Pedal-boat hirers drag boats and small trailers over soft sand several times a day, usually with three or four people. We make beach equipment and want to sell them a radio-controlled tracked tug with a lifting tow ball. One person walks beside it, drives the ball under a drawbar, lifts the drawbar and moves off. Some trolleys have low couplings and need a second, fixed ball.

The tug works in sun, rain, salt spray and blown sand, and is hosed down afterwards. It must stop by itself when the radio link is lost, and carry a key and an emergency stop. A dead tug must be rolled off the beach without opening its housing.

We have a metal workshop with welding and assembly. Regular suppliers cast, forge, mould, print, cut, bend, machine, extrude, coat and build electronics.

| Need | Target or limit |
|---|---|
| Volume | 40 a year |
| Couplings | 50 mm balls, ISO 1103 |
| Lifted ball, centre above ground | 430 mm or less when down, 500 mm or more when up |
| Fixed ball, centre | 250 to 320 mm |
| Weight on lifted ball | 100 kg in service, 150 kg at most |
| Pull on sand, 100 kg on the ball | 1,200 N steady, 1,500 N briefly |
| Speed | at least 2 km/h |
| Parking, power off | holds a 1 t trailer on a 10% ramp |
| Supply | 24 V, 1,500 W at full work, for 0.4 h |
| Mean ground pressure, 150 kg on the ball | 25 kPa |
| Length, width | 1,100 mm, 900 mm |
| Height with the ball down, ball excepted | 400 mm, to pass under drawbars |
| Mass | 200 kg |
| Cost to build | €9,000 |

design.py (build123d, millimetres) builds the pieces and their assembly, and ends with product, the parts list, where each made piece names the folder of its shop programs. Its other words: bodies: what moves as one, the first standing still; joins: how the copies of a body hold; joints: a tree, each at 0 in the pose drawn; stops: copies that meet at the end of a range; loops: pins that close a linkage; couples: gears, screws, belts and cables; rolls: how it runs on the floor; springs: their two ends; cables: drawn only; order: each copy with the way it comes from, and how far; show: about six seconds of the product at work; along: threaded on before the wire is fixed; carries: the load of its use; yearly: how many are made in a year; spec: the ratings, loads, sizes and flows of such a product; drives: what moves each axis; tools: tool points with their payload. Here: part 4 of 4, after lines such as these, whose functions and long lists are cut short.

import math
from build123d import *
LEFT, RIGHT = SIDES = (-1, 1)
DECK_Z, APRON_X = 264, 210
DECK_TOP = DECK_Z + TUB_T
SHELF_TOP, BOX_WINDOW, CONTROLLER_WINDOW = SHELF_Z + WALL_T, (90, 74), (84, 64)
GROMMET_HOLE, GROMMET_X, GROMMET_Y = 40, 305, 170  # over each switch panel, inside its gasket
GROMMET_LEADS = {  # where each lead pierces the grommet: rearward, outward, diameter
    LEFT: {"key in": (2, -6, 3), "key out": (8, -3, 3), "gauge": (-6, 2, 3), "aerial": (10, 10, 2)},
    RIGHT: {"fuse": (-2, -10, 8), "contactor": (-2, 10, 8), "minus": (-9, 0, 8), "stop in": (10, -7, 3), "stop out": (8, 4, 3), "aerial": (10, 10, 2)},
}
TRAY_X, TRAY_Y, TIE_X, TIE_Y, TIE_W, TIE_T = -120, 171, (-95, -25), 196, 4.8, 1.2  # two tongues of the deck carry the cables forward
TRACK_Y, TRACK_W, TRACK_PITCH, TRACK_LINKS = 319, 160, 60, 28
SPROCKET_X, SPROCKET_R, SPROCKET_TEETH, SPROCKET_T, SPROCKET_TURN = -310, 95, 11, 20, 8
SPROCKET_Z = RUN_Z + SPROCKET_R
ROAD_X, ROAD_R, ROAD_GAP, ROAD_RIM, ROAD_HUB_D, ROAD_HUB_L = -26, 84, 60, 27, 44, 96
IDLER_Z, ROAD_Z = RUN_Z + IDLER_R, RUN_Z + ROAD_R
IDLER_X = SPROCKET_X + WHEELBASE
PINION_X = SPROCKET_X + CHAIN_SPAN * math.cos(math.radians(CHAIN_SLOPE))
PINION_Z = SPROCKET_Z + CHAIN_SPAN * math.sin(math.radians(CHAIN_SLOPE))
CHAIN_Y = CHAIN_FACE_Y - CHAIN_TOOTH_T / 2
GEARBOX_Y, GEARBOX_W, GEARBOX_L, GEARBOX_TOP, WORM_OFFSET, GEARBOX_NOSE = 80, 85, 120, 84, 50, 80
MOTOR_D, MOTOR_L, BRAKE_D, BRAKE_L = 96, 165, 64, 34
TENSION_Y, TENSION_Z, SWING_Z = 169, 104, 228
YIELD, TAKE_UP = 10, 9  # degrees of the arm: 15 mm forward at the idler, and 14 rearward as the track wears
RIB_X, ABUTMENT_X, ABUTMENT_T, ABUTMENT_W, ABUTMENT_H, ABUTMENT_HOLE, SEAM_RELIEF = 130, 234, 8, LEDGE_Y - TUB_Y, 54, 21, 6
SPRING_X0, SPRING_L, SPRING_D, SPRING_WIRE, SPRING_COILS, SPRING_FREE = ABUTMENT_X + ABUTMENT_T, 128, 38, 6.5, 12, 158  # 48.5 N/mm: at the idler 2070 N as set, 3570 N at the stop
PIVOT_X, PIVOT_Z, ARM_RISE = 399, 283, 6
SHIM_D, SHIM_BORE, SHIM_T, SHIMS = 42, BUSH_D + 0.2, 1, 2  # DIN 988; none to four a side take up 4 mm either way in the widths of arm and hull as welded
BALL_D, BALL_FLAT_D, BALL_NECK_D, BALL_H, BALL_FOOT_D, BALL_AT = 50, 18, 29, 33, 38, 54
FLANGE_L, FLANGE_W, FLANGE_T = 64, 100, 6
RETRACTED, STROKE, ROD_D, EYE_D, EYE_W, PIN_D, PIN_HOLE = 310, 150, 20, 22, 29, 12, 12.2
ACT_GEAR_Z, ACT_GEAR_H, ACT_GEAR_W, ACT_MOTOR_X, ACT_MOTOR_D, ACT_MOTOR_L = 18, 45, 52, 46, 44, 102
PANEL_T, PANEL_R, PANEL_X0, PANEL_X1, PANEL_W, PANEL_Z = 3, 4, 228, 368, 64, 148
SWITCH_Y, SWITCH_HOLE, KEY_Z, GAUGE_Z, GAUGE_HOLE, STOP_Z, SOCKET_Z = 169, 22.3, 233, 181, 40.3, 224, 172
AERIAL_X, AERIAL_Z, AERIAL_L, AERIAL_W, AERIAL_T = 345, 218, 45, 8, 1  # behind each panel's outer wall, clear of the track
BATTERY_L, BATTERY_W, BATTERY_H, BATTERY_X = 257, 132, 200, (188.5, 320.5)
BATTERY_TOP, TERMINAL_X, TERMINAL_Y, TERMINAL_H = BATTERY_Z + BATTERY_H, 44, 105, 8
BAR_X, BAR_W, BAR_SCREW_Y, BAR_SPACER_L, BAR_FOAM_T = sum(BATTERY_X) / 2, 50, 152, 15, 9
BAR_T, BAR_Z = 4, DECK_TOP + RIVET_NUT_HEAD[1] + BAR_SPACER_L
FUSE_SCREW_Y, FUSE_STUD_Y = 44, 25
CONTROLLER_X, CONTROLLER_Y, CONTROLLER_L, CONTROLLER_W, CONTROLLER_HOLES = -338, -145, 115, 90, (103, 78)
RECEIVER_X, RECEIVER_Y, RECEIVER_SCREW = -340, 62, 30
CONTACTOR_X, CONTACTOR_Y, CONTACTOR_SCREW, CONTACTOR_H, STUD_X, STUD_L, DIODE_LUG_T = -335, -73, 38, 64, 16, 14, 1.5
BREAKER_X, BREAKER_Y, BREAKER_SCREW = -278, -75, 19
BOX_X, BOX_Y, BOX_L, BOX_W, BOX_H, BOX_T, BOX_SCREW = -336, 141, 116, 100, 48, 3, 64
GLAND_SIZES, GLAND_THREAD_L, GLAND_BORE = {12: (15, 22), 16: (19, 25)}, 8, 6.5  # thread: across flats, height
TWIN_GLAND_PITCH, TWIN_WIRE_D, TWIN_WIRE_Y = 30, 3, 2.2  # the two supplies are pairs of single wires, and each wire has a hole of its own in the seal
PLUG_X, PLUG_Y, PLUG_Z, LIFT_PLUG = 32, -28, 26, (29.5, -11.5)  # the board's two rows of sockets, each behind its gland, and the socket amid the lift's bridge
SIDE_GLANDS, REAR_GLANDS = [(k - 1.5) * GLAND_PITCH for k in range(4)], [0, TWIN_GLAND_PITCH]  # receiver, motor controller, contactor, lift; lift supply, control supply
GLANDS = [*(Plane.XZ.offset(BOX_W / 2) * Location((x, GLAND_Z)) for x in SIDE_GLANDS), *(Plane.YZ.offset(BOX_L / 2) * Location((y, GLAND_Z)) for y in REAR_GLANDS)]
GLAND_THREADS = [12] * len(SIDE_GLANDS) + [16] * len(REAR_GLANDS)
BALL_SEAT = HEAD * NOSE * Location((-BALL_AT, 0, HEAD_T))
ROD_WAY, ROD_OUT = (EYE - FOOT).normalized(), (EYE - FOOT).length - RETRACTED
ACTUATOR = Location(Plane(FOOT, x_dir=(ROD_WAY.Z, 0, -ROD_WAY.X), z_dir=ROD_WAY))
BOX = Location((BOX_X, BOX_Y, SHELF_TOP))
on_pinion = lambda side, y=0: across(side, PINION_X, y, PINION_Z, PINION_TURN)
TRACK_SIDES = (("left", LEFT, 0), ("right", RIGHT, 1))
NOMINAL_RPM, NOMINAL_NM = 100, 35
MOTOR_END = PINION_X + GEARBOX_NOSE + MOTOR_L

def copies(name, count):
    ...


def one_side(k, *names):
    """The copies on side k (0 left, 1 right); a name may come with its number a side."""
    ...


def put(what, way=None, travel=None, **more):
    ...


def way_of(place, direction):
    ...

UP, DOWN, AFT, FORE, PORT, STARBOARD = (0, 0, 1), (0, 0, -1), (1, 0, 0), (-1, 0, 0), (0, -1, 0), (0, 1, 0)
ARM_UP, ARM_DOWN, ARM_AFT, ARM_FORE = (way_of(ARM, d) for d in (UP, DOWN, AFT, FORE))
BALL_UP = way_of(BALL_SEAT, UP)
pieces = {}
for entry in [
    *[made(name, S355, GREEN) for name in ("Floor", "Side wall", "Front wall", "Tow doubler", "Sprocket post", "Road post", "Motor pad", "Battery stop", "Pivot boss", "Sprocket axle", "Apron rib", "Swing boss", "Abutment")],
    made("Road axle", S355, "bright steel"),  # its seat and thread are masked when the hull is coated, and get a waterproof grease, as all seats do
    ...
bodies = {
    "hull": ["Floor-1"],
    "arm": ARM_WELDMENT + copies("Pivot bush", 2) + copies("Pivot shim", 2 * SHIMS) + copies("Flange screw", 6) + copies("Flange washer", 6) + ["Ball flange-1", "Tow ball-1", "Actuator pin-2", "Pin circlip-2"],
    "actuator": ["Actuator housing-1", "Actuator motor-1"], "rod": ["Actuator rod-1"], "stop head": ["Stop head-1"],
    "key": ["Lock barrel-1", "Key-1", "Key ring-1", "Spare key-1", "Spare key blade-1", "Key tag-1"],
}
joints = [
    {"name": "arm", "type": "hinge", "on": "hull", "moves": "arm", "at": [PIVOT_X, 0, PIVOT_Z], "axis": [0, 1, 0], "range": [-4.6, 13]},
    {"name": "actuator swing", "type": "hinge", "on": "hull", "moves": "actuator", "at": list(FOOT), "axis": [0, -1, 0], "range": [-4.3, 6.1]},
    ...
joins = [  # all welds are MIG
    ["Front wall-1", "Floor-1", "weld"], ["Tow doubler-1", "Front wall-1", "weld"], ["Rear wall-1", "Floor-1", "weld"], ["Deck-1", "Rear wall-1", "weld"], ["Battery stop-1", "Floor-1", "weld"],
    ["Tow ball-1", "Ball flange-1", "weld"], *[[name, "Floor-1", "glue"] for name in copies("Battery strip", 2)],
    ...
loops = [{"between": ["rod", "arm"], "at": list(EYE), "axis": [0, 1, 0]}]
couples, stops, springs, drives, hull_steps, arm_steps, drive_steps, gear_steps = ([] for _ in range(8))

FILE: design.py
for word, s, k in TRACK_SIDES:
    n, out, inward = k + 1, (0, s, 0), (0, -s, 0)
    recess, shelf_name, panel = (f"{word.title()} {name}-1" for name in ("recess wall", "shelf", "panel"))
    side = lambda *names: one_side(k, *names)
    inboard, outboard = (lambda name: f"{name}-{2 * k + 1}"), (lambda name: f"{name}-{2 * k + 2}")
    bodies |= {
        f"{word} pinion": side("Gearbox output", "Drive shaft", "Gearbox key", "Pinion key", "Pinion", "End washer", "Pinion screw", "Drive bearing inner", "Shaft circlip"),
        f"{word} sprocket": side("Sprocket hub", "Chain wheel", "Track sprocket", "Lip seal", ("Chain wheel screw", 4), ("Sprocket screw", 4), ("Spring pin", 4), ("Hub bearing outer", 2)),
        f"{word} road wheel": side("Road hub", "Road drum", ("Road pan", 2), ("Road hub circlip", 2), ("Road bearing outer", 2)),
        f"{word} tensioner": side("Swing arm", "Swing pin", "Set screw", "Idler axle", "Idler spacer", "Idler circlip", ("Idler bearing inner", 2)),
        f"{word} tension bolt": side("Barrel nut", "Tension bolt", "Spring washer", "Stop tube"),
        f"{word} idler": side("Idler hub", "Idler drum", ("Idler pan", 2), ("Idler hub circlip", 2), ("Idler bearing outer", 2)),
    }
    swing, bolt = f"{word} tensioner", f"{word} tension bolt"
    joints += [{"name": swing, "type": "hinge", "on": "hull", "moves": swing, "at": [IDLER_X, s * TENSION_Y, SWING_Z], "axis": [0, -1, 0], "range": [-YIELD, 0]},
               {"name": bolt, "type": "hinge", "on": swing, "moves": bolt, "at": [IDLER_X, s * TENSION_Y, TENSION_Z], "axis": [0, -1, 0], "range": [0, 8.6]}]
    for name, on, x, y, z in (("pinion", "hull", PINION_X, CHAIN_Y, PINION_Z), ("sprocket", "hull", SPROCKET_X, TRACK_Y, SPROCKET_Z), ("road wheel", "hull", ROAD_X, TRACK_Y, ROAD_Z), ("idler", swing, IDLER_X, TRACK_Y, IDLER_Z)):
        joints.append({"name": f"{word} {name}", "type": "hinge", "on": on, "moves": f"{word} {name}", "at": [x, s * y, z], "axis": [0, -1, 0]})
    loops.append({"between": [bolt, "hull"], "type": "slot", "along": list(AFT), "at": [ABUTMENT_X + ABUTMENT_T / 2, s * TENSION_Y, TENSION_Z], "axis": [0, 1, 0]})
    stops += [{"joint": swing, "at": -YIELD, "between": side("Stop tube", "Abutment")}, {"joint": swing, "at": 0, "between": [outboard("Idler pan"), f"Track-{n}"]}]  # a worn track lets it out by TAKE_UP, and the bolt is screwed in as far
    springs.append({"copy": f"Tension spring-{n}", "from": ["hull", [SPRING_X0, s * TENSION_Y, TENSION_Z]], "to": [bolt, [SPRING_X0 + SPRING_L, s * TENSION_Y, TENSION_Z]]})
    drives.append({"joint": f"{word} pinion", "by": side("Gearbox", "Gearbox output"), "rated": NOMINAL_NM, "peak": 2 * NOMINAL_NM, "speed": 6 * NOMINAL_RPM, "brake": True})
    couples += [
        {"follows": f"{word} sprocket", "drive": f"{word} pinion", "between": side("Chain wheel", "Pinion"), "belt": f"Chain-{n}"},
        {"follows": f"{word} idler", "drive": f"{word} sprocket", "between": [outboard("Idler pan"), f"Track sprocket-{n}"], "belt": f"Track-{n}"},
        {"follows": f"{word} road wheel", "drive": f"{word} sprocket", "between": [outboard("Road pan"), f"Track sprocket-{n}"], "belt": f"Track-{n}"},
    ]
    welds = [("Side wall", "Floor-1"), ("Side wall", "Front wall-1"), ("Side wall", "Deck-1"), ("Side wall", recess), ("Side wall", shelf_name), ("Foot lug", "Foot base-1"), ("Motor pad", "Floor-1"),
             ("Sprocket post", "Floor-1"), ("Road post", "Floor-1"), ("Apron rib", recess), ("Apron rib", "Deck-1"), ("Abutment", "Floor-1"), ("Abutment", recess),
             ("Rail", "Rear cross member-1"), ("Diagonal", "Front cross member-1"), ("Head tube", "Head plate-1"), ("Head lug", "Head plate-1")]
    joins += [[f"{a}-{n}", b, "weld"] for a, b in welds] + [[recess, other, "weld"] for other in ("Floor-1", "Rear wall-1", "Deck-1")] + [[shelf_name, "Front wall-1", "weld"], [f"Battery buffer-{n}", recess, "glue"]]
    joins += [[*side(a, b), "weld"] for a, b in (
        ("Sprocket axle", "Side wall"), ("Sprocket axle", "Sprocket post"), ("Road axle", "Side wall"), ("Road axle", "Road post"), ("Pivot boss", "Side wall"), ("Apron rib", "Side wall"), ("Idler axle", "Swing arm"),
        ("Rail", "Diagonal"), ("Diagonal", "Head tube"), ("Head lug", "Head tube"), ("Cheek", "Rail"), ("Heel plate", "Rail"), ("Heel plate", "Cheek"), ("Cheek pad", "Cheek"), ("Tube cap", "Head tube"))]
    joins += [[pan, f"{wheel} {ring}-{n}", "weld"] for wheel in ("Road", "Idler") for ring in ("hub", "drum") for pan in side((f"{wheel} pan", 2))]
    joins += [[clip, f"{wheel} hub-{n}", "snap"] for wheel in ("Road", "Idler") for clip in side((f"{wheel} hub circlip", 2))]
    joins += [[ring, f"{hub}-{n}", "press"] for name, hub in (("Hub", "Sprocket hub"), ("Road", "Road hub"), ("Idler", "Idler hub")) for ring in side((f"{name} bearing outer", 2))]
    joins += [[pin, f"{piece}-{n}", "press"] for pin in side(("Spring pin", 4)) for piece in ("Track sprocket", "Sprocket hub")]
    joins += [[inboard("Swing boss"), recess, "weld"], [outboard("Swing boss"), f"Side wall-{n}", "weld"]] + [[end("Swing bush"), end("Swing boss"), "press"] for end in (inboard, outboard)]
    joins += [[nut, f"Sand shield-{n}", "press"] for nut in side(("Clinch nut", 2))] + [[insert, panel, "press"] for insert in side(("Panel insert", 4))]
    joins += [[name, panel, "glue"] for name in side("Panel gasket", "Aerial")]
    joins += [[nut, f"Side wall-{n}", "crimp"] for nut in side(("Rivet nut", 2))] + [[f"Rivet nut-{4 + n}", "Deck-1", "crimp"]]
    joins += [[*side(a, b), how] for a, b, how in (
        ("Lip seal", "Sprocket hub", "press"), ("Pivot bush", "Cheek", "press"), ("Pivot bush", "Cheek pad", "press"), ("Drive bearing inner", "Drive shaft", "press"), ("Felt ring", "Shaft housing", "glue"), ("Seal sleeve", "Sprocket axle", "glue"),
        ("Shaft circlip", "Drive shaft", "snap"), ("Bore circlip", "Shaft housing", "snap"), ("Hub circlip", "Sprocket axle", "snap"), ("Idler circlip", "Idler axle", "snap"))]

    def bearings_in(name, spacer):
        return [put([inboard(f"{name} bearing outer"), inboard(f"{name} bearing inner")], inward, 40), put(f"{spacer}-{n}", out, 120),
                put([outboard(f"{name} bearing outer"), outboard(f"{name} bearing inner")], out, 30)]

    def wheel_group(name):
        return {"group": f"{word} {name.lower()} wheel", "steps": [
            put(f"{name} hub-{n}"), put(inboard(f"{name} pan"), inward, 50), put(f"{name} drum-{n}", out, 100), put(outboard(f"{name} pan"), out, 50),
            put(inboard(f"{name} hub circlip"), inward, 40), put(outboard(f"{name} hub circlip"), out, 30), *bearings_in(name, f"{name} spacer")]}

    hull_steps += [put(side("Sprocket post", "Road post", "Motor pad"), UP, 100), put(f"Apron rib-{n}", out, 80), put(inboard("Swing boss"), out, 80), put(f"Side wall-{n}", out, 30),
                   put(outboard("Swing boss"), path=[[0, -s * 8, 0], [260, 0, 0]]), put(side("Sprocket axle", "Road axle"), out, 120), put(f"Pivot boss-{n}", inward, 30),
                   put(shelf_name, path=[[0, -s * 6, 0], [40, 0, 0], [0, 0, 160]])]
    arm_steps += [put(f"Diagonal-{n}", ARM_UP, 40), put(f"Head tube-{n}", ARM_UP, 40), put(f"Tube cap-{n}", ARM_FORE, 20), put(f"Cheek-{n}", ARM_DOWN, 30), put(f"Cheek pad-{n}", out, 50), put(f"Heel plate-{n}", ARM_AFT, 20)]
    drive_steps += [
        put(side(("Rivet nut", 2)), out, 25), put(f"Rivet nut-{4 + n}", UP, 60),
        {"group": f"{word} shield", "steps": [put(f"Sand shield-{n}"), put(side(("Clinch nut", 2)), DOWN, 10)]}, put(f"@{word} shield", path=[[0, 0, -66], [0, s * 60, 0]]), put(side(("Shield screw", 2)), UP, 60),
        {"group": f"{word} shaft", "steps": [put(f"Drive shaft-{n}"), put(side("Drive bearing outer", "Drive bearing inner"), inward, 170), put(f"Shaft circlip-{n}", inward, 160),
                                            put(side("Gearbox key", "Pinion key"), way_of(on_pinion(s), AFT), 15)]},
        {"group": f"{word} gearmotor", "steps": [
            put(side("Gearbox", "Gearbox output", "Motor", "Brake")), put(f"Motor bracket-{n}", out, 20), put(f"Shaft housing-{n}", out, 20), put(f"@{word} shaft", out, 180),
            put(side(("Housing screw", 4)), out, 110), put(f"Bore circlip-{n}", out, 60), put(f"Felt ring-{n}", out, 50)]},  # the screws are tightened once the shaft turns freely
        put(f"@{word} gearmotor", path=[[0, -s * 38, 0], [0, 0, 260]]), put(side(("Bracket washer", 4)), UP, 250), put(side(("Bracket screw", 4)), UP, 250),
    ]
    gear_steps += [
        put(inboard("Swing bush"), path=[[0, s * 17, 0], [260, 0, 0]]), put(outboard("Swing bush"), path=[[0, -s * 17, 0], [260, 0, 0]]),
        {"group": f"{word} swing arm", "steps": [put(f"Swing arm-{n}"), put(f"Idler axle-{n}", out, 50), put(f"Barrel nut-{n}", inward, 50)]},
        put(f"@{word} swing arm", out, 100, turn={"at": [IDLER_X, 0, IDLER_Z], "axis": [0, 1, 0], "angle": 50}), put(f"Swing pin-{n}", out, 90), put(f"Set screw-{n}", AFT, 30), put(f"Seal sleeve-{n}", out, 130),
        put(f"Pinion-{n}", out, 30), put(f"End washer-{n}", out, 20), put(f"Pinion screw-{n}", out, 25),
        {"group": f"{word} hub", "steps": [
            put(f"Sprocket hub-{n}"), *bearings_in("Hub", "Sprocket spacer"), put(f"Lip seal-{n}", inward, 20), put(f"Chain wheel-{n}", inward, 30), put(side(("Chain wheel screw", 4)), inward, 30),
            put(f"Track sprocket-{n}", out, 30), put(side(("Sprocket screw", 4)), out, 40), put(side(("Spring pin", 4)), out, 40)]},
        wheel_group("Road"), wheel_group("Idler"),
        # The three wheels are stood in the loose track on the bench and slid onto their axles with it, while the arm hangs free; the bolt then draws the track taut.
        # In the field a track comes off with the bolt out and the road wheel off: the idler then swings 35 forward, and the horns clear its rim.
        {"group": f"{word} running gear", "steps": [put([f"@{word} hub", f"@{word} road wheel", f"@{word} idler wheel"]), put(f"Track-{n}", in_place="wound")]},
        put(f"@{word} running gear", out, 200), put(f"Hub circlip-{n}", out, 20), put(f"Road collar-{n}", out, 40), put(f"Road nut-{n}", out, 40), put(f"Idler circlip-{n}", out, 20), put(f"Chain-{n}", in_place="wound"),
        put(f"Tension spring-{n}", AFT, 170), put(f"Stop tube-{n}", AFT, 170), put(f"Spring washer-{n}", AFT, 50), put(f"Tension bolt-{n}", AFT, 260),
    ]
drives.append({"joint": "lift", "by": ["Actuator housing-1", "Actuator rod-1"], "rated": 4000, "peak": 4000, "speed": 8, "brake": True})

order = [
    put("Floor-1"), put("Front wall-1", FORE, 30), put("Tow doubler-1", AFT, 30), put("Battery stop-1", UP, 80),
    put(["Left recess wall-1", "Right recess wall-1"], UP, 30), put("Rear wall-1", AFT, 30),
    put(copies("Abutment", 2), UP, 80), put("Deck-1", UP, 30), *hull_steps, *drive_steps, *gear_steps,
    {"group": "left switches", "steps": [
        put("Left panel-1"), put(copies("Panel insert", 4), UP, 15), put("Aerial-1", path=[[0, 6, 0], [-20, 0, 0], [0, 0, 90]]),
        put(["Gauge-1", "Gauge face-1"], AFT, 45), put("Gauge nut-1", path=[[-45, 0, 0], [0, 0, 120]]), put("Key switch washer-1", AFT, 10), put(["Key switch-1", "Lock barrel-1", "Key-1"], AFT, 30),
        *[put(name, path=[[-25, 0, 0], [0, 0, 70]]) for name in ("Key switch nut-1", "Key switch contacts-1")], put("Panel gasket-1", UP, 10)]},
    {"group": "right switches", "steps": [
        put("Right panel-1"), put(copies("Panel insert", 8)[4:], UP, 15), put(copies("Socket insert", 2), AFT, 15), put("Aerial-2", path=[[0, -6, 0], [-20, 0, 0], [0, 0, 90]]),
        put("Socket-1", AFT, 55), put(copies("Socket screw", 2), AFT, 20), put("Stop disc-1", AFT, 10), put(["Stop button-1", "Stop head-1"], AFT, 30),
        *[put(name, path=[[-25, 0, 0], [0, 0, 70]]) for name in ("Stop nut-1", "Stop contacts-1")], put("Panel gasket-2", UP, 10)]},
    *[put(f"@{word} switches", path=[[0, 0, -12], [220, 0, 0]]) for word, _, _ in TRACK_SIDES],  # wired on the bench; a loop in each lead lets a panel come out rearward
    put(copies("Panel screw", 8), UP, 60), put(["Left grommet-1", "Right grommet-1"], UP, 60),
    {"group": "actuator", "steps": [
        put("Foot base-1"), put(copies("Foot lug", 2), UP, 20), put(["Actuator housing-1", "Actuator motor-1", "Actuator rod-1"], ROD_WAY, 50), put("Actuator pin-1", PORT, 70), put("Pin circlip-1", STARBOARD, 15)]},
    put("@actuator", UP, 260), put(copies("Floor screw", 4), DOWN, 25),
    put("Front ball-1", FORE, 30), put(copies("Hitch bolt", 2), FORE, 100), put(copies("Hitch nut", 2), AFT, 35),
    put(["Motor controller-1", "Receiver-1", "Contactor-1", "Lift breaker-1", "Board box-1"], UP, 160), put(copies("Shelf screw", 12), UP, 160),
    put("Bypass diode-1", UP, 100), put(copies("Stud nut", 2), UP, 100),
    put("Relay board-1", UP, 150), put(copies("Board screw", 4), UP, 150), put(copies("Gland", 4), PORT, 12), put(copies("Twin gland", 2), AFT, 12),
    put("Box cover-1", UP, 110), put(copies("Cover screw", 4), UP, 110),
    put(copies("Battery strip", 2), UP, 260), put("Battery buffer-1", path=[[0, 20, 0], [0, 0, 240]]), put("Battery buffer-2", path=[[0, -20, 0], [0, 0, 240]]),
    put("Battery buffer-3", path=[[20, 0, 0], [0, 0, 240]]), put("Battery buffer-4", path=[[-20, 0, 0], [0, 0, 240]]), put("Battery-2", UP, 260), put("Battery-1", UP, 260), put(copies("Bar spacer", 2), UP, 60),
    {"group": "battery clamp", "steps": [put("Battery bar-1"), put("Battery pad-1", DOWN, 10), put("Fuse holder-1", UP, 10), put(copies("Fuse screw", 2), UP, 35)]},
    put("@battery clamp", UP, 60), put(copies("Bar screw", 2), UP, 60), put(copies("Cable tie", 4), in_place="tied"),
    {"group": "lid", "steps": [put("Lid-1"), put("Lid gasket-1", DOWN, 60)]},
    put("@lid", path=[[0, 0, 28], [50, 0, 0], [0, 0, 90]]), put(["Lid screw-1", "Lid screw-2"], PORT, 20), put(["Lid screw-3", "Lid screw-4"], STARBOARD, 20),
    {"group": "arm", "steps": [
        put("Rear cross member-1"), put("Rail-1", PORT, 20), put("Rail-2", STARBOARD, 20), *arm_steps, put("Front cross member-1", ARM_UP, 40), put("Head plate-1", ARM_UP, 20), put(copies("Head lug", 2), ARM_DOWN, 40),
        *[step for word, s, k in TRACK_SIDES for step in (  # the shims are counted out once arm and hull are coated and measured
            {"group": f"{word} bush", "steps": [put(f"Pivot bush-{k + 1}"), *[put(shim, (0, s, 0), 20) for shim in one_side(k, ("Pivot shim", SHIMS))]]}, put(f"@{word} bush", (0, -s, 0), 20))]]},
    put("@arm", turn={"at": [PIVOT_X, 0, PIVOT_Z], "axis": [0, 1, 0], "angle": 30}, path=[[60, 0, 0], [0, 0, 120]]),
    *[put(f"{name}-{k + 1}", (0, s, 0), 80) for _, s, k in TRACK_SIDES for name in ("Pivot sleeve", "Pivot washer", "Pivot bolt")],
    put("Actuator pin-2", PORT, 110), put("Pin circlip-2", STARBOARD, 60),
    {"group": "ball", "steps": [put("Ball flange-1"), put("Tow ball-1", BALL_UP, 20)]},
    put("@ball", BALL_UP, 30), put(copies("Flange washer", 6), BALL_UP, 70), put(copies("Flange screw", 6), BALL_UP, 70),
    put("Link plug-1", AFT, 70), put(["Spare key-1", "Spare key blade-1"], AFT, 40), put("Key tag-1", AFT, 40), put("Key ring-1", in_place="threaded"),
]


def cable(d, colour, *stations):
    """A station is (x, y, z, direction) on the hull, or names its body last."""
    return {"d": d, "finish": f"{colour} rubber", "through": [[(*body, "hull")[0], [x, y, z], list(way)] for x, y, z, way, *body in stations]}


def from_plug(k, aside=0):
    """The stations from a socket of the relay board out through gland k."""
    gland = BOX * GLANDS[k] * Pos(aside, 0)
    way, at = way_of(gland, UP), gland.position
    x, y = [*((x, PLUG_Y) for x in SIDE_GLANDS[:3]), LIFT_PLUG, *((PLUG_X, y) for y in REAR_GLANDS)][k]
    plug = BOX * Pos(x, y, PLUG_Z)
    return [(*plug.position, Vector(way) + Vector(0, 0, 0.9)), (*(at - Vector(way) * GLAND_THREAD_L), way), (*(at + Vector(way) * GLAND_SIZES[GLAND_THREADS[k]][1]), way)]


def from_twin(k, side):
    """One wire of a pair: out through gland k, and round a loop under its mouth from which water drips."""
    stations = from_plug(k, side * TWIN_WIRE_Y)
    x, y, z, _ = stations[-1]
    return [*stations, (x + 22, y + 6, z - 10, (1, 0.3, 0)), (x + 34, y + 9, z + 2, UP)]


def on_tray(y, d, way):
    """The stations of a cable that lies on one of the deck's tongues."""
    return [(x, y, DECK_TOP + d / 2, way) for x in (TRAY_X - 2, -15)[::way[0]]]


def across_front(dx):
    """The station of a thin lead that crosses the hull ahead of the actuator's sweep."""
    return CONTACTOR_X + 7 + dx, 0, 262, PORT


def down_grommet(side, lead):
    """The stations of a lead that passes down into a switch panel."""
    dx, dy, _ = GROMMET_LEADS[side][lead]
    return [(GROMMET_X + dx, side * (GROMMET_Y + dy), z, DOWN) for z in (DECK_TOP + 3, DECK_Z - 4)]


def to_socket(lead, pole):
    """From the grommet round a service loop to a pole of the socket."""
    y = SWITCH_Y + 12 * pole
    return [*down_grommet(RIGHT, lead), (PANEL_X0 + 18, y, SOCKET_Z + 30, DOWN), (PANEL_X0 + 48, y, SOCKET_Z, AFT), (SOCKET_BACK, y, SOCKET_Z, AFT)]


def to_terminal(side, lead, x, z):
    """From the grommet round a service loop to a terminal in the panel's middle plane."""
    return [*down_grommet(side, lead), (PANEL_X0 + 42, side * (SWITCH_Y + GROMMET_LEADS[side][lead][1]), (z + DECK_Z) / 2 - 20, DOWN), (x, side * SWITCH_Y, z, AFT)]


def to_aerial(side):
    wall = side * (SWITCH_Y + PANEL_W / 2 - PANEL_T - AERIAL_T - 1)
    return [*down_grommet(side, "aerial"), (PANEL_X0 + 55, wall - side * 5, AERIAL_Z + 12, DOWN), (AERIAL_X, wall, AERIAL_Z, AFT)]


def backward(stations):
    return [(x, y, z, -Vector(way)) for x, y, z, way in stations[::-1]]


LUG_Z, LOOM_Z, FUSE_Z = BATTERY_TOP + TERMINAL_H + 4, 296, BAR_Z + BAR_T + 13
FRONT_POST, REAR_POST, FUSE_FRONT, FUSE_BACK = BATTERY_X[0] - TERMINAL_X, BATTERY_X[1] + TERMINAL_X, BAR_X - 13, BAR_X + 13
SOCKET_BACK, CONTACT_X, GAUGE_BACK = PANEL_X1 - 42, PANEL_X1 - 47, PANEL_X1 - 32
CLAMP_X, CLAMP_Z, STUD_Z = CONTROLLER_X + 38, SHELF_TOP + 24, SHELF_TOP + CONTACTOR_H + STUD_L + 4
MOTOR_LEAD_X, MOTOR_LEAD_Y, MOTOR_LEAD_Z, BRAKE_TOP = MOTOR_END - 22, GEARBOX_Y - 39, PINION_Z + WORM_OFFSET + 39, PINION_Z + WORM_OFFSET + BRAKE_D / 2
BREAKER_TOP, RECEIVER_TOP, CONTROLLER_TOP = SHELF_TOP + 18, SHELF_TOP + 16, SHELF_TOP + 42
AUXILIARY_X, AUXILIARY_Z = CONTACTOR_X + 31, SHELF_TOP + 45
LIFT_LEAD = ACTUATOR * Pos(0, ACT_GEAR_W / 2, ACT_GEAR_Z + ACT_GEAR_H / 2)

# Electrics. Two 12 V 50 Ah batteries in series give the only source; the hull carries no current.
# Each lead ends in a crimped lug under a rubber boot, or in a keyed plug; these are left out
#   24 V power rail, 100 A fuse, 16 mm2: pack plus - fuse - link plug in the socket - contactor - motor controller and lift breaker; pack minus - motor controller.
#     The bypass diode across the contactor lets what the motors feed back into the pack while the contactor is open.
#   Charging: the charger's plug takes the link plug's place and meets the fused plus and pack minus, both 16 mm2; track motors and lift are then dead, and the brakes closed.
#   24 V lift rail, 15 A self-resetting breaker, 2.5 mm2: contactor - breaker - the relay board's bridge, and the brakes; it returns to the motor controller's minus.
#   24 V control rail, 5 A self-resetting breaker, 1 mm2: pack plus - breaker - key switch - stop button - relay board, 0.4 A; it returns to the motor controller's minus.
#   5 V rail, 0.1 A: the relay board's regulator feeds its microcontroller, the receiver and the actuator's potentiometer, and at 3.3 V the tilt sensor.
#   Track motors, 27 A rated and 55 A peak each: one channel of the motor controller each, two cores of 6 mm2.
#   Spring brakes, 0.4 A each, 1.5 mm2: plus through the contactor's auxiliary contact, minus to the motor controller's low-side outputs, which lift them only while it drives and drop them at rest or on a fault.
#     They are sized under the tipping force: 1030 N at the tracks. With the rotors' inertia they stop a 1 t trailer from 0.61 m/s in 0.22 m, with 850 N on the ball;
#     raised, with 100 kg on it, the ball tips the tug at 1120 N. Through the worms' friction they hold 1630 N, against 1150 N for that trailer on a 10 % ramp.
#   Lift actuator, 7 A: a MOSFET bridge on the relay board reverses it with a soft start and cuts off at 12 A; its own end switches stop it; two cores of 1.5 mm2 and three for the potentiometer, with a loop for its swing.
#   Contactor coil, 0.3 A, and the motor controller's enable input: from the control rail through relay K1, on only while the receiver has a link.
#   Receiver: three channels to the relay board, and a coaxial lead to a dipole behind the plastic outer wall of each switch panel.
#   Motor controller: a serial line from the relay board gives speed, steering and a current limit of 1500 N; it stops when the line falls silent.
#     Against tipping, a gyroscope and accelerometer on the board watch the hull's pitch, whatever the load and on whichever ball: when the hull starts to pitch the way
#     that the pull turns it, the limit is cut back within 3 degrees. With the ball over 450 high, by the potentiometer, speed and ramps are halved.
#   Gauge: from behind the key switch to pack minus. There are no encoders: the tug is driven by sight.
#   The stop button, the key and a lost link each drop the contactor: it cuts off motors and lift, and its auxiliary contact cuts off the brakes, which close.
#     The controller loses its enable at once, so it runs no ramp and opens its brake outputs too.
#   A dead tug is recovered with the lid on. Under 22 V it only creeps, to get home. With the pack flat or the 100 A fuse blown, a jump lead from a 24 V battery, whose plug bridges
#     the socket as the link plug does, runs tracks and lift. Failing that, the chains come off at their connecting links, and it rolls.
cables = [
    cable(8, "black", (FRONT_POST, -TERMINAL_Y, LUG_Z, AFT), (BAR_X, -TERMINAL_Y, LOOM_Z, AFT), (REAR_POST, -TERMINAL_Y, LUG_Z, AFT)),  # series link
    cable(8, "red", (REAR_POST, TERMINAL_Y, LUG_Z, PORT), (FUSE_BACK + 45, FUSE_STUD_Y, FUSE_Z, FORE), (FUSE_BACK, FUSE_STUD_Y, FUSE_Z, FORE)),  # pack plus to the fuses
    cable(8, "red", (FUSE_FRONT, FUSE_STUD_Y, FUSE_Z, FORE), (205, 65, LOOM_Z, STARBOARD), (225, 128, 301, (1, 1, 0)), (268, 152, 301, (1, 0.3, 0)), *to_socket("fuse", -1)),  # 100 A fuse to the socket

    cable(8, "red", *backward(to_socket("contactor", 1)), (268, 180, 301, FORE), (130, 176, 284, FORE), *on_tray(176, 8, FORE), (CONTACTOR_X - STUD_X, 20, 275, PORT), (CONTACTOR_X - STUD_X, CONTACTOR_Y, STUD_Z, PORT)),  # socket to contactor
    cable(8, "red", (CONTACTOR_X + STUD_X, CONTACTOR_Y, STUD_Z, PORT), (CLAMP_X, CONTROLLER_Y + 6, CLAMP_Z, DOWN)),  # contactor to controller
    cable(8, "black", (FRONT_POST, TERMINAL_Y, LUG_Z, PORT), (100, -90, LOOM_Z, PORT), *on_tray(-188, 8, FORE), (-235, CONTROLLER_Y - 6, 280, FORE), (CLAMP_X, CONTROLLER_Y - 6, CLAMP_Z, DOWN)),  # pack minus
    cable(10, "black", (MOTOR_LEAD_X, -MOTOR_LEAD_Y, MOTOR_LEAD_Z, FORE), (-90, -105, 276, (-1, -0.7, 0)), (-225, CONTROLLER_Y - 24, 262, FORE), (CLAMP_X, CONTROLLER_Y - 24, CLAMP_Z, DOWN)),  # left motor
    cable(10, "black", (MOTOR_LEAD_X, MOTOR_LEAD_Y, MOTOR_LEAD_Z, FORE), (-40, -15, 282, (-0.6, -1, 0.2)), (-130, -95, 290, (-1, -0.4, 0)), (-225, CONTROLLER_Y + 24, 268, FORE), (CLAMP_X, CONTROLLER_Y + 24, CLAMP_Z, DOWN)),  # right motor
    cable(8, "black", (FRONT_POST, TERMINAL_Y, LUG_Z, (0.3, 1, 0.2)), (200, 162, 298, (1, 0.3, 0)), (262, 168, 301, AFT), *to_socket("minus", 0)),  # pack minus to the socket
    cable(3, "red", (FUSE_FRONT, -FUSE_STUD_Y, FUSE_Z, FORE), (215, -65, 304, PORT), (230, -135, 304, (1, -1, 0)), (285, -164, 296, AFT), *to_terminal(LEFT, "key in", CONTACT_X, KEY_Z + 14)),  # 5 A fuse to the key switch
    cable(3, "red", *backward(to_terminal(LEFT, "key out", CONTACT_X, KEY_Z - 14)), (332, -130, 298, STARBOARD), (332, 130, 306, STARBOARD), *to_terminal(RIGHT, "stop in", CONTACT_X, STOP_Z + 14)),  # key switch to stop button
    cable(3, "red", *from_twin(5, 1), (-190, 190, 262, (1, 0, 0.5)), *on_tray(190, 3, AFT), (150, 186, 292, AFT), (280, 174, 308, AFT), *to_terminal(RIGHT, "stop out", CONTACT_X, STOP_Z - 14)),  # stop button to relay board
    cable(3, "black", *from_twin(5, -1), (-232, 168, 242, (-0.8, -0.7, 1)), (-275, 100, 268, (-1, -1, 0)), across_front(-8), (CLAMP_X - 8, -90, 268, (0.4, -1, 0)), (CLAMP_X + 7, CONTROLLER_Y - 10, CLAMP_Z, DOWN)),  # its return, to the controller's minus
    cable(3, "red", (CONTACT_X, -SWITCH_Y, KEY_Z - 14, FORE), (302, -SWITCH_Y, 203, DOWN), (GAUGE_BACK, -SWITCH_Y, GAUGE_Z + 6, AFT)),  # gauge plus
    cable(3, "black", *backward(to_terminal(LEFT, "gauge", GAUGE_BACK, GAUGE_Z - 6)), (270, -172, 296, FORE), (175, -122, 303, STARBOARD), (FRONT_POST, TERMINAL_Y, LUG_Z, STARBOARD)),  # gauge minus
    cable(3, "red", (CONTACTOR_X + STUD_X, CONTACTOR_Y, STUD_Z, AFT), (BREAKER_X, BREAKER_Y - 6, BREAKER_TOP, DOWN)),  # contactor to the lift breaker
    cable(3, "red", *from_twin(4, 1), (-233, 145, 236, (-1, -0.7, 1)), (-275, 88, 258, (-1, -1, 0)), across_front(0), (BREAKER_X - 22, -55, 245, (1, -0.7, -0.6)), (BREAKER_X, BREAKER_Y + 6, BREAKER_TOP, DOWN)),  # lift breaker to relay board
    cable(3, "black", *from_twin(4, -1), (-236, 141, 231, (-1, -0.7, 1)), (-279, 91, 254, (-1, -1, 0)), across_front(-4), (CLAMP_X - 8, -90, 260, (0.4, -1, 0)), (CLAMP_X + 7, CONTROLLER_Y - 5, CLAMP_Z, DOWN)),  # its return
    cable(6, "grey", *from_plug(3), (BOX_X + SIDE_GLANDS[3], 36, 172, DOWN), (-300, 62, 138, STARBOARD), (-318, 88, 138, FORE), (*LIFT_LEAD.position, PORT, "actuator")),  # lift and its potentiometer
    cable(5, "grey", *from_plug(2), (CONTACTOR_X + 6, 0, 225, PORT), (CONTACTOR_X, CONTACTOR_Y + 22, 215, PORT)),  # contactor coil
    cable(4, "grey", *from_plug(1), (-360, 10, 245, PORT), (-376, -85, 262, PORT), (CONTROLLER_X - 30, CONTROLLER_Y + 18, CONTROLLER_TOP, DOWN)),  # serial line and enable
    cable(4, "grey", *from_plug(0), (RECEIVER_X - 18, RECEIVER_Y - 10, RECEIVER_TOP, DOWN)),  # receiver
    cable(3, "red", (BREAKER_X, BREAKER_Y + 6, BREAKER_TOP, UP), (AUXILIARY_X, CONTACTOR_Y + 12, AUXILIARY_Z, FORE)),  # lift breaker to the auxiliary contact
    cable(3, "red", (AUXILIARY_X, CONTACTOR_Y - 12, AUXILIARY_Z, AFT), (-272, -125, 232, (0.6, -1, 0.6)), (-240, -178, 244, AFT), *on_tray(-181, 3, AFT), (40, -160, 284, (0.5, 1, 0)),
          (MOTOR_END + 10, -GEARBOX_Y, BRAKE_TOP, DOWN)),  # auxiliary contact to the left brake
    cable(3, "red", (MOTOR_END + 10, -GEARBOX_Y, BRAKE_TOP, (0, 1, 1)), (MOTOR_END + 10, 0, 272, STARBOARD), (MOTOR_END + 10, GEARBOX_Y, BRAKE_TOP, (0, 1, -1))),  # and on to the right brake
    cable(3, "blue", (CLAMP_X + 8, CONTROLLER_Y - 16, CLAMP_Z, UP), (-240, -172, 250, AFT), *on_tray(-177, 3, AFT), (34, -156, 289, (0.5, 1, 0)), (MOTOR_END + 22, -GEARBOX_Y, BRAKE_TOP, DOWN)),  # left brake to its output
    cable(3, "blue", (CLAMP_X + 8, CONTROLLER_Y + 14, CLAMP_Z, UP), (-240, -162, 248, AFT), *on_tray(-173, 3, AFT), (30, -110, 296, STARBOARD), (60, 30, 296, STARBOARD), (MOTOR_END + 22, GEARBOX_Y, BRAKE_TOP, DOWN)),  # right brake to its output
    cable(2, "black", (RECEIVER_X + 20, RECEIVER_Y - 10, RECEIVER_TOP, UP), (-280, 70, 250, (1, 0.6, 0)), *on_tray(184, 2, AFT), (150, 190, 286, AFT), (290, 186, 302, AFT), *to_aerial(RIGHT)),  # right aerial
    cable(2, "black", (RECEIVER_X + 4, RECEIVER_Y - 10, RECEIVER_TOP, UP), (-325, 0, 285, PORT), (-260, -150, 292, (1, -0.6, 0)), *on_tray(-193, 2, AFT), (150, -188, 286, AFT), (290, -184, 296, AFT), *to_aerial(LEFT)),  # left aerial
]
product = {
    "name": "Radio-controlled tracked beach tug with a lifting tow ball",
    "yearly": 40,
    "pieces": pieces, "bodies": bodies, "joins": joins, "joints": joints, "stops": stops, "couples": couples, "loops": loops, "springs": springs, "drives": drives, "cables": cables, "order": order,
    "rolls": {"along": list(FORE), "wheels": [[f"{word} sprocket", f"Track sprocket-{k + 1}"] for word, _, k in TRACK_SIDES], "driven_by": "left sprocket"},
    "tools": [{"on": "Tow ball-1", "at": list((BALL_SEAT * Pos(0, 0, FLANGE_T + BALL_H)).position), "payload_kg": 150}],
    "carries": [{"on": ["Tow ball-1"], "newtons": 1500}],
    "show": [
        {"move": {"lift": -ROD_OUT}, "seconds": 0.8},
        {"move": {"left pinion": 400, "right pinion": 400}, "seconds": 1.4},
        {"move": {"lift": STROKE - ROD_OUT}, "seconds": 1.6},
        {"move": {"left pinion": -300, "right pinion": -300}, "seconds": 2},
        {"move": {"lift": 0}, "seconds": 1},
    ],
    "spec": {
        "grams": 150000,
        "size": [None, 2 * TRACK_Y + TRACK_W, None], "volts": 24, "watts": 1500, "run_hours": 0.4,  # both tracks at their rating and the lift running; about 1.5 hours in mixed work
        # The tracks pull 1200 N steadily and grip to 1600 N with 100 kg on the ball; the current limit holds the pull to 1500 N, and the tilt sensor cuts it back when the hull starts to tip.
        "loads": [{"on": "Tow ball-1", "newtons": 1500, "way": list(FORE)}, {"on": "Front ball-1", "newtons": 1500, "way": list(FORE)}, {"joint": "left pinion", "newton_metres": 2 * NOMINAL_NM}],
        "work": [{"drive": "lift", "by": "motor", "out": "arm", "travel": 17, "newtons": 880000, "rated": 4000}],
    },
}
